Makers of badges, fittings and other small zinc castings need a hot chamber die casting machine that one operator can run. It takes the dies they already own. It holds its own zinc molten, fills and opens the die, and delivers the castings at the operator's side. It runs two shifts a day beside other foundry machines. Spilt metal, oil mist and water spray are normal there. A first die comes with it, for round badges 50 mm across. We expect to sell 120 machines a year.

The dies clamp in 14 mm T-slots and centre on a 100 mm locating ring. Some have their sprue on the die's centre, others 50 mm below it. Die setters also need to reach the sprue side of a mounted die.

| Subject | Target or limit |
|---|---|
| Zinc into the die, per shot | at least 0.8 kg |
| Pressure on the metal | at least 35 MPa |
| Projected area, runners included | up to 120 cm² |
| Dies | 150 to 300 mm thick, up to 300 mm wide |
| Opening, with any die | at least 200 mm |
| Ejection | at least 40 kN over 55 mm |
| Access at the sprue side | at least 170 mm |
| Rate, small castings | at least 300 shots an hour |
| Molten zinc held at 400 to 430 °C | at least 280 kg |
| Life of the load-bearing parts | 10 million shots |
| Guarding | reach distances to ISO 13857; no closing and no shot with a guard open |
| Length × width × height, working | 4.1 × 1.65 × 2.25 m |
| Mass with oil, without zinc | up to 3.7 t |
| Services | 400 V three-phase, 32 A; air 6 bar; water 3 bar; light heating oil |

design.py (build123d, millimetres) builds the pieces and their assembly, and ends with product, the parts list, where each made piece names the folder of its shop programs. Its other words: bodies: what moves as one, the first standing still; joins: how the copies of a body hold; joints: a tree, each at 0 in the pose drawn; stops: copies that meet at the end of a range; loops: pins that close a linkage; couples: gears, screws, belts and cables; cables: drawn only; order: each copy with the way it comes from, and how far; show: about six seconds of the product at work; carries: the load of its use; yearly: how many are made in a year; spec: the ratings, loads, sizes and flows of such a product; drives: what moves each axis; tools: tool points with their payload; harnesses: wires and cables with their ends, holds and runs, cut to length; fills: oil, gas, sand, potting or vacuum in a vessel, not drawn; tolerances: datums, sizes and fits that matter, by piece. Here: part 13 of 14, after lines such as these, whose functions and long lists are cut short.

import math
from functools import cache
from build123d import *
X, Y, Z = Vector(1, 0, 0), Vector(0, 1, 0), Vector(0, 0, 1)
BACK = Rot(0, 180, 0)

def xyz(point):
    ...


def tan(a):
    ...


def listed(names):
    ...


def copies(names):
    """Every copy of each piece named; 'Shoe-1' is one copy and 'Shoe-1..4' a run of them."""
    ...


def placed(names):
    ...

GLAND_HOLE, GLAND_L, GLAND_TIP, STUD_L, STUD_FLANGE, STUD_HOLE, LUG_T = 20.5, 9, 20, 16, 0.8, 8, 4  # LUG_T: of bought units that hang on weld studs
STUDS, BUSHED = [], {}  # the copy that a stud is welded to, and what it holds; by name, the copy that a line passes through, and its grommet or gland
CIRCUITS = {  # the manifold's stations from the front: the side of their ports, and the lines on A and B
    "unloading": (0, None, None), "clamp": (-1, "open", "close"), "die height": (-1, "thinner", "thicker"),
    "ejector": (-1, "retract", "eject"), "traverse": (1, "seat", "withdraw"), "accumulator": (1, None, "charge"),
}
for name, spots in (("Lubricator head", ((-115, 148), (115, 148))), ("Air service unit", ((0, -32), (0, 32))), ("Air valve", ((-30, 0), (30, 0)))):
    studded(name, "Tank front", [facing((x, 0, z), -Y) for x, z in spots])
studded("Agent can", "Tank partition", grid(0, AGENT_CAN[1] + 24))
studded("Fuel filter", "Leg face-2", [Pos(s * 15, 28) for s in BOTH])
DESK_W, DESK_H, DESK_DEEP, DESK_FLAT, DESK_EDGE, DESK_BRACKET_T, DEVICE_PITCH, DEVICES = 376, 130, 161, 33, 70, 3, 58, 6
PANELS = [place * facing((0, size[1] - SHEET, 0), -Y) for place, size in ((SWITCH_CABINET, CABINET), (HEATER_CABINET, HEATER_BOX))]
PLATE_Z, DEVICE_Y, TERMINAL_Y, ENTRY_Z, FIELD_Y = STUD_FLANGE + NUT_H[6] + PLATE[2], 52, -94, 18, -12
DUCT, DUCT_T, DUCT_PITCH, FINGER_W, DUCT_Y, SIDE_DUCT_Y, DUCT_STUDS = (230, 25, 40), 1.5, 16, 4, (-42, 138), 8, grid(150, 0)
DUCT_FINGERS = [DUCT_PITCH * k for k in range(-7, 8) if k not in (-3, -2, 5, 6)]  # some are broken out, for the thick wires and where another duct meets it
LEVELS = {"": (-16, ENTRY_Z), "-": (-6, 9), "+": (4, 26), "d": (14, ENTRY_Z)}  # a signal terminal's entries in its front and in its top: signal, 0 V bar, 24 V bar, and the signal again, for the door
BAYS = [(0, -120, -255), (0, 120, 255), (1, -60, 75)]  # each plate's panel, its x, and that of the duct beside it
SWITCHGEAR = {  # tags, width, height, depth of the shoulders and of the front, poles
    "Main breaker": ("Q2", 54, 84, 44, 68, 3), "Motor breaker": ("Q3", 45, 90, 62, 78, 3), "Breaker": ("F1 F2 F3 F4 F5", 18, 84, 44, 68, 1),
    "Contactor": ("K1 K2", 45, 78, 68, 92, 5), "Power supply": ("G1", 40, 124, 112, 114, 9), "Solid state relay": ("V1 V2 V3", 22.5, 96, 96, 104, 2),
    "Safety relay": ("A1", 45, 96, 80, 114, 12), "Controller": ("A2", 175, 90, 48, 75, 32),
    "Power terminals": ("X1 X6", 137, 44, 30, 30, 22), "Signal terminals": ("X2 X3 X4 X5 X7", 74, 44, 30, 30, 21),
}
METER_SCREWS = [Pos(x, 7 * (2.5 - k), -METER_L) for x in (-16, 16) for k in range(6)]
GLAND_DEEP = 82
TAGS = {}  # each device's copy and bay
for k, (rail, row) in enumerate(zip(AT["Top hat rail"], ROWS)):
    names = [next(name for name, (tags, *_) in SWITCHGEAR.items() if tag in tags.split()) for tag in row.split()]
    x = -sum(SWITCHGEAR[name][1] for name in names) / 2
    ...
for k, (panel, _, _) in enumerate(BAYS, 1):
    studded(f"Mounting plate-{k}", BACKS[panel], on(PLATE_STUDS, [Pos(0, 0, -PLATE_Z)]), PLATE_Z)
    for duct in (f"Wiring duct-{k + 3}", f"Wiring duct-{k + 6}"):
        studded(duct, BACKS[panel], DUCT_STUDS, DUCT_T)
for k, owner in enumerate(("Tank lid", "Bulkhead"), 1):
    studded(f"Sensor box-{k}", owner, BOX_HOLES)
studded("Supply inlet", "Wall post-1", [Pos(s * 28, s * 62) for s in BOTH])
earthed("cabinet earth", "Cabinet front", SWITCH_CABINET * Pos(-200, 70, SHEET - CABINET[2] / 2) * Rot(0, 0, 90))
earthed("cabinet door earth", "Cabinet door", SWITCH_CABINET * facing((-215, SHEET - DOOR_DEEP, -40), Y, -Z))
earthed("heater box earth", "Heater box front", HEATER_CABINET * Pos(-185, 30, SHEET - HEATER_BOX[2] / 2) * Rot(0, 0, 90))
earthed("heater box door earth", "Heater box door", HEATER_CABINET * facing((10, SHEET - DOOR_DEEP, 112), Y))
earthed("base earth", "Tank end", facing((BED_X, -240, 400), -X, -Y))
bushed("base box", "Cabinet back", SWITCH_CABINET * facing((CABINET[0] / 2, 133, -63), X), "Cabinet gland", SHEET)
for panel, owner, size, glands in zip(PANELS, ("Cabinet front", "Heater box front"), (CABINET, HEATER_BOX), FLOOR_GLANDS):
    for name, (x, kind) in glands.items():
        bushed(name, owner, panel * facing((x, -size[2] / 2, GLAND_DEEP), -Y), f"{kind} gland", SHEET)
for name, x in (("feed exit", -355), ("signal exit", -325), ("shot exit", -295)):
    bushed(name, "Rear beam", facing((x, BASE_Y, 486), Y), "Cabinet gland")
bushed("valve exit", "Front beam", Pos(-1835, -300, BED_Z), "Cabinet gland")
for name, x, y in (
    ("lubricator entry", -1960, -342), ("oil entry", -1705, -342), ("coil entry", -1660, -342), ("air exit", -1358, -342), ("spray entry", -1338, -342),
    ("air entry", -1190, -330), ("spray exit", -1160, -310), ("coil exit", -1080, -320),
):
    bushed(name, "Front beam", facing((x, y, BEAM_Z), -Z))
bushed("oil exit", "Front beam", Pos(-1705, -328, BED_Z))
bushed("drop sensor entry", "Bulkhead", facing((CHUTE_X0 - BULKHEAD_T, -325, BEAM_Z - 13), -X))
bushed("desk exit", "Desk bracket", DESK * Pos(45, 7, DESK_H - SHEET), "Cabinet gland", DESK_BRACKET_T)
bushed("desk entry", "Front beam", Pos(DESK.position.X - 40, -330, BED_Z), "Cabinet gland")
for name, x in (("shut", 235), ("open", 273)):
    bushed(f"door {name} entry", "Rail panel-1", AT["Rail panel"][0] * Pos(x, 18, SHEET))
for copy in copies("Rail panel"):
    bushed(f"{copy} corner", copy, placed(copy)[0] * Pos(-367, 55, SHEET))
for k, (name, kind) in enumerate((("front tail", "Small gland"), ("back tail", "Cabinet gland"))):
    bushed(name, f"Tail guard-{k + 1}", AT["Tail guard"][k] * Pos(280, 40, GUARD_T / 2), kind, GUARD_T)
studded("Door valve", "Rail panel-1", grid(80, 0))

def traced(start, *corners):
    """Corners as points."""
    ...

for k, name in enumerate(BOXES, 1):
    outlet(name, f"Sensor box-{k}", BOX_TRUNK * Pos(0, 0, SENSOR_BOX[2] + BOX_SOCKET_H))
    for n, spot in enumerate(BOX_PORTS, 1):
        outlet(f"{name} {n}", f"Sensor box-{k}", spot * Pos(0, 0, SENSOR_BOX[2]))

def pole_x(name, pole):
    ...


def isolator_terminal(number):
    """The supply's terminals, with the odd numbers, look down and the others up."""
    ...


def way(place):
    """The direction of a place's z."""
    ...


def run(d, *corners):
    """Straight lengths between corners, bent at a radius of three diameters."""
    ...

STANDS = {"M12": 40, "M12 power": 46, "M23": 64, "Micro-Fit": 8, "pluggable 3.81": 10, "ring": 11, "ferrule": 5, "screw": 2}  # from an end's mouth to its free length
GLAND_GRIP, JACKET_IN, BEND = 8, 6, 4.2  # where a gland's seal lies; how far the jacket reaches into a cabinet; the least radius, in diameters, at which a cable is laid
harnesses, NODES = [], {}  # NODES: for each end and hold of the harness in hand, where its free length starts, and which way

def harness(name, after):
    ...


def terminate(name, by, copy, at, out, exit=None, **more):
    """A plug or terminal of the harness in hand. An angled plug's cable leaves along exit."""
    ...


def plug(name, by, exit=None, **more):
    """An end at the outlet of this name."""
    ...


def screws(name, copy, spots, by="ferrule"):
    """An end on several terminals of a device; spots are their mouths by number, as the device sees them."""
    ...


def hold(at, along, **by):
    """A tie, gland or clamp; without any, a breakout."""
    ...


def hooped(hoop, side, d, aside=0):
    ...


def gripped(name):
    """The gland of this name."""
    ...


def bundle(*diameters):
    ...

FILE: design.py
def leaving(node, corners, radius):
    """A node's start and, unless the next corner lies straight ahead, a corner that takes the cable away in line. It stays straight inside a gland."""
    start, line_of = NODES[node].position, NODES[node].direction
    ahead = line_of * (1 if node in harnesses[-1]["ends"] and node != "fork" else math.copysign(1, line_of.dot(corners[0] - start)))
    points = [start] + [start + ahead * (GLAND_TIP - GLAND_GRIP)] * node.startswith("gland")
    if ahead.get_angle(corners[0] - start) < 6:
        return points
    turn = ahead.get_angle(corners[0] - points[-1] - ahead * radius / 2)
    return points + [points[-1] + ahead * min(radius * tan(min(turn, 110) / 2) + 1, 0.6 * (corners[0] - start).length + radius / 2)]


def span(d, a, corners, b):
    """The length from one node to the next, round these corners, and points on the way."""
    corners = traced(NODES[a].position, *corners)[1:]
    first = leaving(a, corners + [NODES[b].position], BEND * d)
    last = leaving(b, (first + corners)[::-1], BEND * d)
    marks = run(BEND * d / 3, *first, *corners, *last[::-1])
    turns = [math.radians(p.direction.get_angle(q.direction)) / 2 for p, q in zip(marks, marks[1:])]
    length = sum((q.position - p.position).length * (turn / math.sin(turn) if turn > 0.01 else 1) for p, q, turn in zip(marks, marks[1:], turns))
    points = [q.position for p, q in zip(marks, marks[1:-1]) if min((q.position - p.position).length, (q.position - marks[-1].position).length) > d]
    return (math.ceil(length) if len(marks) > 2 else round(length, 1)), [xyz(point) for point in points]


def lay(d, *stops, **how):
    """A run through ends and holds, which are named, and round corners. A number sets the length to the next hold where a joint needs slack."""
    via, corners, slack = [stops[0]], [], None
    for stop in stops[1:]:
        if isinstance(stop, str):
            length, points = span(d, via[-1], corners, stop)
            via += [slack or length, *points, stop]
            corners, slack = [], None
        elif isinstance(stop, int):
            slack = stop
        else:
            corners.append(stop)
    harnesses[-1]["runs"].append({"via": via, **how})


def dress(a, corners, b, **how):
    """Wires that are bent by hand round these corners."""
    marks = traced(NODES[a].position, *corners)
    points = [point for before, point in zip(marks, marks[1:]) if (point - before).length > 1]
    harnesses[-1]["runs"].append({"via": [a, 0, *map(xyz, points), b], "dressed": True, **how})


def wired(net, a, b, size, amps=0):
    harnesses[-1]["wires"].append([net, a, b, size, amps])


def cable(kind, d, a, b, cores=(), pins=None, far_pins=None):
    """cores: net, colour and amps; they lie on pins 1, 2, 3 unless others are given."""
    numbers = range(1, len(cores) + 1)
    listing = [[net, str(near), str(far), colour, amps] for (net, colour, amps), near, far in zip(cores, pins or numbers, far_pins or numbers)]
    harnesses[-1]["cables"].append({"kind": kind, "d": d, "from": a, "to": b, **({"cores": listing} if cores else {})})


# In the cabinets a terminal is named by its device's tag and its number. A device has odd numbers on top and even ones below.
# A strip takes the panel's wires at its top and the machine's cables at its front; +, - and d name the levels of a signal terminal.
def in_panel(panel, *points):
    return [(PANELS[panel] * Pos(*point)).position for point in points]


def terminal(name, field=False):
    """A terminal's mouth and its way out, in its panel's frame."""
    tag, number = name.split(":")
    copy, bay = TAGS[tag]
    kind, level = copy.split("-")[0], number.lstrip("0123456789")
    _, _, high, _, front, _ = SWITCHGEAR[kind]
    number = int(number.removesuffix(level)) - 1
    pole, s = (number, 1) if "terminals" in kind else (number // 2, 1 - 2 * (number % 2))
    y, z = LEVELS[level] if kind == "Signal terminals" else (FIELD_Y, ENTRY_Z)
    mouth = Pos(pole_x(kind, pole), y, front) if field else Pos(pole_x(kind, pole), s * high / 2, z)
    return (PANELS[BAYS[bay][0]].inverse() * placed(copy)[0] * mouth).position, Z if field else Y * s


def middle_of(names, field=False):
    return sum((terminal(name, field)[0] for name in names), Vector()) / len(names)


def ferrules(names, field=False):
    """An end on these terminals of one device. Its wires gather over their middle."""
    tag, first = names[0].split(":")
    copy, bay = TAGS[tag]
    panel, middle = BAYS[bay][0], middle_of(names, field)
    at, ahead = in_panel(panel, middle, middle + terminal(names[0], field)[1])
    pins = {name.split(":")[1]: xyz(in_panel(panel, terminal(name, field)[0])[0]) for name in names}
    return terminate(f"{tag} {'front ' * field}{first}", "ferrule", copy, at, ahead - at, pins=pins)


def pin_of(node, name):
    return f"{node}.{name.split(':')[1]}"


WIRE_D = {"0.5": 1.7, "0.75": 2.3, "1.5": 3, "2.5": 3.7, "6": 4.8}  # by size
DUCT_LANES = [(3, 24), (7, 34), (5, 29), (7, 22), (3, 35), (5, 20)]  # past a duct's middle, and from the cabinet's back


def into_duct(names, d, lane):
    """The way of a bundle from these terminals into the nearest duct: the end of its straight length, its place between the fingers, and its lane."""
    mouth, out = middle_of(names), terminal(names[0])[1]
    tag = names[0].split(":")[0]
    finger = min((BAYS[TAGS[tag][1]][1] + x for x in DUCT_FINGERS), key=lambda x: abs(x - mouth.X))
    x = finger + math.copysign(max(abs(mouth.X - finger), (FINGER_W + d) / 2 + 0.5), mouth.X - finger)
    start, wall = mouth + out * (STANDS["ferrule"] + d * (0.6 if "terminals" in TAGS[tag][0] or tag == "G1" else 1.5)), Vector(x, DUCT_Y[mouth.Y > DEVICE_Y] - out.Y * DUCT[1] / 2, mouth.Z)
    return start, wall, wall + (wall - start) * ((DUCT[1] / 2 + lane) / (wall - start).dot(out))


def ducted(size, amps, wires, apart=False, **how):
    """Panel wires, each a net and two terminals. Those between the same two rows of terminals go together, unless apart:
    into the nearest duct, and by the duct at the side to the other row."""
    groups, one = {}, WIRE_D[size.split()[0]]
    for k, (net, *names) in enumerate(wires):
        groups.setdefault((*[(name.split(":")[0], terminal(name)[1].Y) for name in names], k * apart), []).append((net, *names))
    for group in groups.values():
        nets, *rows = zip(*group)
        lane, deep = DUCT_LANES[len(harnesses[-1]["runs"]) % len(DUCT_LANES)]
        bays = [TAGS[names[0].split(":")[0]][1] for names in rows]
        (start, near_wall, first), (finish, far_wall, last) = [into_duct(names, bundle(*[one] * len(group)) if group[1:] else one, lane) for names in rows]
        panel, _, side = BAYS[bays[abs(last.X) > abs(first.X)]]
        level, along = first.Y > DEVICE_Y, abs(first.X - last.X)
        if level != (last.Y > DEVICE_Y):
            corners, along = [first, (side + lane - 4, first.Y, deep), (side + lane - 4, last.Y, deep), last], math.inf
        elif along > 14 + 4 * one or near_wall.Y == far_wall.Y:
            corners = [first, *[((first.X + last.X) / 2, DUCT_Y[level] + lane - 4, deep)] * (along > 80), last]
        else:  # straight across, over the strip's terminal
            lower = min(near_wall, far_wall, key=lambda wall: wall.Y)
            corners = [lower, lower + Y * (DUCT[1] + one / 2)][:: 1 if lower is near_wall else -1]
        a, b = [ferrules(names) for names in rows]
        dress(a, in_panel(panel, start, *corners, finish), b, **({"in": f"Wiring duct-{bays[0] + 1 + len(BAYS) * level}"} if along > 80 else {}), **how)
        for net, near, far in group:
            wired(net, pin_of(a, near), pin_of(b, far), size if " " in size.removesuffix(" mm2") else f"{size} {COLOURS.get(net, 'black')}", amps)


def stripped(gland):
    """A cable's gland, and behind it the end of its jacket."""
    place, grip = placed(BUSHED[gland][1])[0], gripped(gland)
    tip, name = place * Pos(0, 0, -GLAND_L - JACKET_IN), f"{gland} jacket"
    harnesses[-1]["ends"][name], NODES[name] = {"by": "strip", "at": xyz(tip), "along": xyz(-way(place))}, Axis(tip.position, -way(place))
    harnesses[-1]["runs"].append({"via": [grip, GLAND_GRIP + GLAND_L + JACKET_IN, name]})
    return grip, name


def sized(colour, mm2):
    """A core's size and colour; one that differs from its cable's names its own size."""
    colour, _, own = colour.partition(" ")
    return f"{own or f'{mm2} mm2'} {colour}"


def to_terminals(jacket, mm2, cores, names, first=1):
    """Cores go on from the end of their jacket to the fronts of these terminals. The earth core makes the widest bow, so that it would let go last."""
    rows = {}
    for k, (core, name) in enumerate(zip(cores, names), first):
        rows.setdefault((name.split(":")[0], name[-1] in "+-" or core[0] == "PE"), []).append((k, core, name))
    for row in rows.values():
        panel = BAYS[TAGS[row[0][2].split(":")[0]][1]][0]
        node, mouth = ferrules([name for *_, name in row], True), middle_of([name for *_, name in row], True)
        start, inward = NODES[jacket].position, NODES[jacket].direction
        clear = start + inward * (4 + 2 * mm2)
        bow = [*[(mouth.X, mouth.Y + up, GLAND_DEEP + (76, 44)[panel]) for up in (-22, 12)], (mouth.X, mouth.Y, GLAND_DEEP - 10)]
        dress(jacket, [clear, *in_panel(panel, *bow if row[0][1][0] == "PE" else [(mouth.X, mouth.Y, GLAND_DEEP + 8)])], node)
        for k, (net, colour, amps), name in row:
            wired(net, f"{jacket}.{k}", pin_of(node, name), sized(colour, mm2), amps)


def landed(gland, mm2, cores, names):
    """A cable's end in a cabinet; returns its gland and the end of its jacket."""
    grip, jacket = stripped(gland)
    to_terminals(jacket, mm2, cores, names.split() if isinstance(names, str) else names)
    return grip, jacket


# ---- Wiring: the circuit
# Supply: 400 V three-phase with neutral and earth, 25 A, from the inlet by the supply cable to main switch Q1, main breaker Q2 and the bridged terminals of strip X1.
# 400 V: pump motor, 15 A, through motor breaker Q3 and contactor K1, by the motor cable.
# 230 V: lubricator, 25 W, through F2; supply unit G1 through F1. By the heater feed, through F3 to F5, limit contactor K2 and relays V1 to V3: nozzle heater 1500 W,
#   gooseneck heaters 2 x 500 W and burner 170 W, each by its own cable. Three controllers switch V1 to V3 by the nozzle's, the gooseneck's and the melt's thermocouple; the fourth reads the limit probe.
#   K2's coil runs through the cut-out contacts of all four, so a relay that sticks can't overheat its zone.
# 24 V dc, 10 A, from G1, earthed at its minus, through four electronic fuses: 2 A for controller A2 and safety relay A1, 6 A for the valves, 2 A for the sensors and the desk, 2 A for the heater box.
#   Both stop buttons, the interlocks and the safety edges go to A1, which feeds all of A2's outputs and so K1's coil. A1 itself switches the guard valve, and must see it shut whenever a door is open.
#   Each sensor and valve has a lead to one of four boxes, and each box a trunk to strips X3 to X5. Coils take 1.3 A each, three at a time.
#   The desk cable serves six selectors, five buttons and the stop button; the heater signal cable the touch screen, the heat controllers and the rear stop button. The bell hangs on A2.
PORTS_OF = {  # by box and socket: the signals on its pins 4 and 2
    "shot box": {1: "shot pressure", 2: "dump", 3: "fast shot point", 4: "shot coil a, shot coil b", 5: "exhaust", 6: "spray", 7: "fast shot"},
    "clamp box": {1: "thinnest", 2: "thickest", 3: "locked", 4: "ejector back, ejector out", 5: "open", 7: "crosshead position"},
    "valve box": {
        **{socket: f"{circuit} coil a, {circuit} coil b" for socket, circuit in zip((7, 8, 6, 4, 2, 1), CIRCUITS)},
        3: "guard coil, guard monitor", 5: "creep",
    },
    "base box": {
        1: "front interlock 1, front interlock 2", 2: "rear interlock 1, rear interlock 2", 3: "front edge", 4: "rear edge",
        5: "air on", 6: "seated", 7: "drop", 8: "door open, door shut",
    },
}
SIGNALS = {box: [net for nets in sockets.values() for net in listed(nets)] for box, sockets in PORTS_OF.items()}
BREAKS, MAKES = (11, 12, 21, 22), (13, 14, 23, 24)  # the terminals of a contact block
STOP_NETS = listed("stop 1, stop 1 on, stop 2, stop 2 on")  # two channels, from A1 through the desk's button and on through the rear one
SWITCH_NETS = [[f"selector {k + 1} {side}" for side in ("left", "right")] for k in range(DEVICES)] + [[f"button {k + 1}"] for k in range(DEVICES - 1)]
DESK_NETS = [net for nets in SWITCH_NETS for net in nets]
SHOT_IN, BASE_IN, GUARD_NETS = listed("shot pressure, fast shot point"), listed("seated, drop"), listed("guard coil, guard monitor")
SAFETY_NETS = [net for net in SIGNALS["base box"] if "interlock" in net or "edge" in net]
SHOT_OUT, VALVE_OUT, BASE_OUT = [[net for net in SIGNALS[box] if net not in SHOT_IN + BASE_IN + GUARD_NETS + SAFETY_NETS] for box in ("shot box", "valve box", "base box")]
STRIP_POLES = SWITCHGEAR["Signal terminals"][-1]

STRIP = {
    net: f"X{3 + k // STRIP_POLES}:{1 + k % STRIP_POLES}"
    for k, net in enumerate(SHOT_IN + SHOT_OUT + SIGNALS["clamp box"] + STOP_NETS + DESK_NETS + GUARD_NETS + VALVE_OUT + SAFETY_NETS + BASE_IN + BASE_OUT)
}
COIL_A, PILOT_A, SIGNAL_A, MOTOR_A, MAINS_A, HEATER_A = 1.3, 0.3, 0.02, 15, 22, (6.5, 4.4, 0.8)
AMPS = dict.fromkeys(SHOT_OUT + VALVE_OUT + GUARD_NETS[:1], COIL_A) | dict.fromkeys(BASE_OUT + ["spray"], PILOT_A)
COLOURS = {"N": "light-blue", "PE": "green-yellow"}
PHASES, DC, DC_COMMON = ("L1", "L2", "L3"), "0.5 mm2 blue", "0.75 mm2 blue-white"
ZONES = listed("nozzle, gooseneck, melt, limit")
TRUNK_PINS = [  # M23, 19 pins: for each socket the pin and the core of its two signals
    ((15, "white"), (7, "grey-pink")), ((5, "green"), (4, "red-blue")), ((16, "yellow"), (8, "white-green")), ((3, "grey"), (14, "brown-green")),
    ((17, "pink"), (9, "white-yellow")), ((2, "red"), (13, "yellow-brown")), ((11, "black"), (10, "white-grey")), ((1, "violet"), (18, "grey-brown")),
]
TRUNK_D, LEAD_D, SENSOR_LEAD_D, HOT_D, PROBE_D, EDGE_D = 11, 5, 4.3, 7, 4.5, 4


def three_phase(nets, amps, neutral=None):
    return [(net, colour, a) for net, colour, a in zip(nets, ("brown", "black", "grey"), amps)] + [("N", "blue", neutral)] * bool(neutral) + [("PE", "green-yellow", 0)]


def single_phase(net, amps):
    return [(net, "brown", amps), ("N", "blue", amps), ("PE", "green-yellow", 0)]


# Switch cabinet. Poles 1 to 8 of X1 are earthed; its bridges join 9 and 10, 11 and 12, 13 to 15 and 16 to 18.
harness("Cabinet power", "Main switch nut")
for k, phase in enumerate(PHASES):
    a = screws(f"Q1 {2 * k + 2}", "Main switch-1", {2 * k + 2: isolator_terminal(2 * k + 2)})
    b, (x, y, z) = ferrules([f"Q2:{2 * k + 1}"]), terminal(f"Q2:{2 * k + 1}")[0]
    start = (PANELS[0].inverse() * Pos(NODES[a].position)).position
    dress(a, in_panel(0, (start.X, y + 22, start.Z), (x, y + 22, z + 30), (x, y + 22, z)), b)
    wired(f"{phase} switched", f"{a}.{2 * k + 2}", f"{b}.{2 * k + 1}", "6 mm2 black", MAINS_A)
ducted("6 mm2", MAINS_A, [(phase, f"Q2:{2 * k + 2}", f"X1:{2 * k + 9}") for k, phase in enumerate(PHASES)], True)
ducted("6 mm2", MOTOR_A, [(phase, f"X1:{2 * k + 10}", f"Q3:{2 * k + 1}") for k, phase in enumerate(PHASES)], True)
ducted("6 mm2", 2, [("L3", "X1:15", "F1:1")])
loop = [terminal(name)[0] + Vector(x, 22, z) for name, x, z in (("F1:1", 0, 0), ("F1:1", -4, 36), ("F2:1", 4, 36), ("F2:1", 0, 0))]
dress("F1 1", in_panel(0, *loop), ferrules(["F2:1"]))  # F1 takes both wires in a twin ferrule
wired("L3", "F1 1.1", "F2 1.1", "6 mm2 black", 0.2)
ducted("2.5 mm2", MOTOR_A, [(f"{phase} motor", f"Q3:{2 * k + 2}", f"K1:{2 * k + 1}") for k, phase in enumerate(PHASES)])
ducted("2.5 mm2", MOTOR_A, [(net, f"K1:{2 * k + 2}", f"X1:{20 + k}") for k, net in enumerate("UVW")], True)
ducted("1.5 mm2", 1.5, [("L supply unit", "F1:2", "G1:2"), ("N", "X1:18", "G1:6"), ("PE", "X1:8", "G1:10"), ("L lubricator", "F2:2", "X1:19"), ("0V>PE", "X2:2-", "X1:7")])
a, b = ferrules(["X1:2"], True), plug("cabinet earth", "ring M6")
lay(4, a, *in_panel(0, (-216, -106, 90), (-200, -147.5, 100)), b)
wired("PE", f"{a}.2", f"{b}.1", "6 mm2 green-yellow flex")
a, b = ferrules(["X1:1"], True), plug("cabinet door earth", "ring M6", after="Cabinet door-1")
lay(4, a, hooped("cabinet", Z, WIRE_D["6"]), 210, *in_panel(0, (-205, -120, 185), (-190, -105, 205), (-215, -95, 222)), b)
wired("PE", f"{a}.1", f"{b}.1", "6 mm2 green-yellow flex")

harness("Cabinet control", "Main switch nut")
ducted("0.75 mm2 blue", 1, [("+24V logic", "G1:1", "A1:1"), ("+24V logic", "G1:3", "A2:1"), ("+24V sensors", "G1:11", "X3:1+"), ("+24V heater box", "G1:15", "X2:15+")])
ducted(DC_COMMON, 1, [("0V", "G1:5", "A1:3"), ("0V", "G1:7", "A2:3"), ("0V", "G1:17", "X2:14-"), ("0V", "K1:10", "X2:3-")])
ducted("1.5 mm2 blue", 5, [("+24V valves", "G1:9", "A1:5"), ("+24V safe", "A1:7", "A2:5")])
ducted("1.5 mm2 blue-white", 5, [("0V", "G1:13", "X3:2-")])
ducted(DC, PILOT_A, [("pump", "A2:7", "K1:9"), ("mirror", "A1:9", "K1:7"), ("mirror back", "K1:8", "A1:11")])
ducted(DC, SIGNAL_A, [(net, f"A2:{2 + 2 * k}", f"X2:{16 + k}") for k, net in enumerate(("data A", "data B"))], cover="twisted")
INPUTS = {net: f"A2:{6 + 2 * k}" for k, net in enumerate(SHOT_IN + SIGNALS["clamp box"] + DESK_NETS + BASE_IN)}
OUTPUTS = {net: f"A2:{9 + 2 * k}" for k, net in enumerate(SHOT_OUT + VALVE_OUT + BASE_OUT)}
WATCHED = {net: f"A1:{6 + 2 * k}" for k, net in enumerate(STOP_NETS[::2] + GUARD_NETS + SAFETY_NETS)}
for nets, device in (
    *[(nets, INPUTS) for nets in (SHOT_IN, SIGNALS["clamp box"], DESK_NETS[:8], DESK_NETS[8:], BASE_IN)], *[(nets, OUTPUTS) for nets in (SHOT_OUT, VALVE_OUT, BASE_OUT)],
    *[(nets, WATCHED) for nets in (STOP_NETS[::2], GUARD_NETS, SAFETY_NETS)],
):
    ducted(DC, AMPS.get(nets[0], SIGNAL_A), [(net, device[net], STRIP[net]) for net in nets])
ducted(DC, SIGNAL_A, [(f"stop {k} on", STRIP[f"stop {k} on"], f"X2:{17 + k}") for k in (1, 2)] + [(f"stop {k} back", f"X2:{19 + k}", f"A1:{2 * k}") for k in (1, 2)])

harness("Bell", "Panel nut-1")
a, b = plug("bell", "lead"), ferrules(["A2:61", "A2:63"])
dress(a, in_panel(0, (110, 112, 57.5), (190, 112, 50), (middle_of(["A2:61", "A2:63"]).X, 112, 34)), b)
wired("bell", f"{a}.1", f"{b}.61", "0.5 mm2 red", PILOT_A)
wired("0V", f"{a}.2", f"{b}.63", "0.5 mm2 black", PILOT_A)

# Heater box. Its breakers are fed from below. Poles 1 to 8 of X6 are earthed; its bridges join the neutrals, which have the even numbers from 12 to 20, and 15 with 17.
harness("Heater box panel", f"Stud nut-{1 + [held for _, held in STUDS].index('heater box earth')}")
for k, (phase, amps, zone) in enumerate(zip(PHASES, HEATER_A, ZONES)):
    ducted("6 mm2", amps, [(phase, f"X6:{k + 9}", f"F{k + 3}:2")])
    ducted("1.5 mm2", amps, [(f"{zone} fused", f"F{k + 3}:1", f"K2:{2 * k + 1}"), (f"{zone} on", f"K2:{2 * k + 2}", f"V{k + 1}:2"), (f"{zone} heat", f"V{k + 1}:1", f"X6:{(13, 15, 19)[k]}")])
    ducted(DC, SIGNAL_A, [(f"{zone} call", f"X7:{7 + k}", f"V{k + 1}:3")])
    ducted(DC_COMMON, SIGNAL_A, [("0V", f"V{k + 1}:4", f"X7:{2 + 4 * k}-")])
ducted(DC, PILOT_A, [("cut-out 4", "X7:10", "K2:9")])
ducted(DC_COMMON, PILOT_A, [("0V", "K2:10", "X7:1-")])
a, b = ferrules(["X6:1"], True), plug("heater box earth", "ring M6")
lay(4, a, *in_panel(1, (-162, -106, 90), (-185, -167, 90)), b)
wired("PE", f"{a}.1", f"{b}.1", "6 mm2 green-yellow flex")

# The door's loom swings in a loop between two hoops. Its thermocouple wires are of extension grade K.
harness("Heater box door", "Lock nut-3")
DOOR_LOOM_D, LOOM_X, LOOM_Z = 14, 115, 80
fixed, moving = hooped("heater box", X, DOOR_LOOM_D, -4), hooped("heater box door", -X, DOOR_LOOM_D, -4)
lay(6, fixed, 400, *in_panel(1, (205, -100, 40), (205, 112, 125)), moving, cover="spiral")
signals, bars, earth = ferrules([f"X7:{k}d" for k in (*range(3, 11), *range(14, 22))], True), ferrules([f"X7:{k}{bar}" for bar in "+-" for k in range(1, 7)][:-1], True), ferrules(["X6:8"], True)
for node, y in ((signals, -80), (bars, -94), (earth, -106)):
    dress(node, [NODES[node].position + X * 18, *in_panel(1, (62, y, 68), (106, -100, 36))], fixed)
upper, lower = [hold(in_panel(1, (LOOM_X, y, LOOM_Z))[0], Z) for y in (85, 15)]
dress(moving, in_panel(1, (95, 112, 133), (95, 112, LOOM_Z + 10), (LOOM_X, 104, LOOM_Z)), upper, cover="ties")
dress(upper, [], lower, cover="ties")
dress(moving, in_panel(1, (75, 112, 133), (45, 112, 164)), plug("heater box door earth", "ring M6"))
wired("PE", f"{earth}.8", "heater box door earth.1", "2.5 mm2 green-yellow flex")
FLEX, meters = "0.5 mm2 flex", copies("Heat controller")
for k, (zone, copy) in enumerate(zip(ZONES, meters)):
    meter = screws(zone, copy, {n: METER_SCREWS[n - 1] * BACK for n in (1, 2, *[3] * (k < 3), 7, 8, 11, 12)})
    behind = NODES[meter].position - X * 22
    branch = upper if behind.Z > NODES[lower].position.Z else lower
    dress(branch, [NODES[branch].position - Z * 10, behind], meter)
    wired("+24V heater box", f"{bars}.{k + 1}+", f"{meter}.1", f"{FLEX} blue", 0.15)
    wired("0V", f"{bars}.{k + 1}-", f"{meter}.2", f"{FLEX} blue-white", 0.15)
    wired(f"cut-out {k}" if k else "+24V heater box", f"{ZONES[k - 1]}.8" if k else f"{bars}.6+", f"{meter}.7", f"{FLEX} blue", PILOT_A)
    for n, (pole, colour) in enumerate((("+", "green"), ("-", "white"))):
        wired(f"{zone} K{pole}", f"{signals}.{14 + 2 * k + n}d", f"{meter}.{11 + n}", f"{FLEX} {colour}")
    if k < 3:
        wired(f"{zone} call", f"{meter}.3", f"{signals}.{7 + k}d", f"{FLEX} blue", SIGNAL_A)
wired("cut-out 4", "limit.8", f"{signals}.10d", f"{FLEX} blue", PILOT_A)
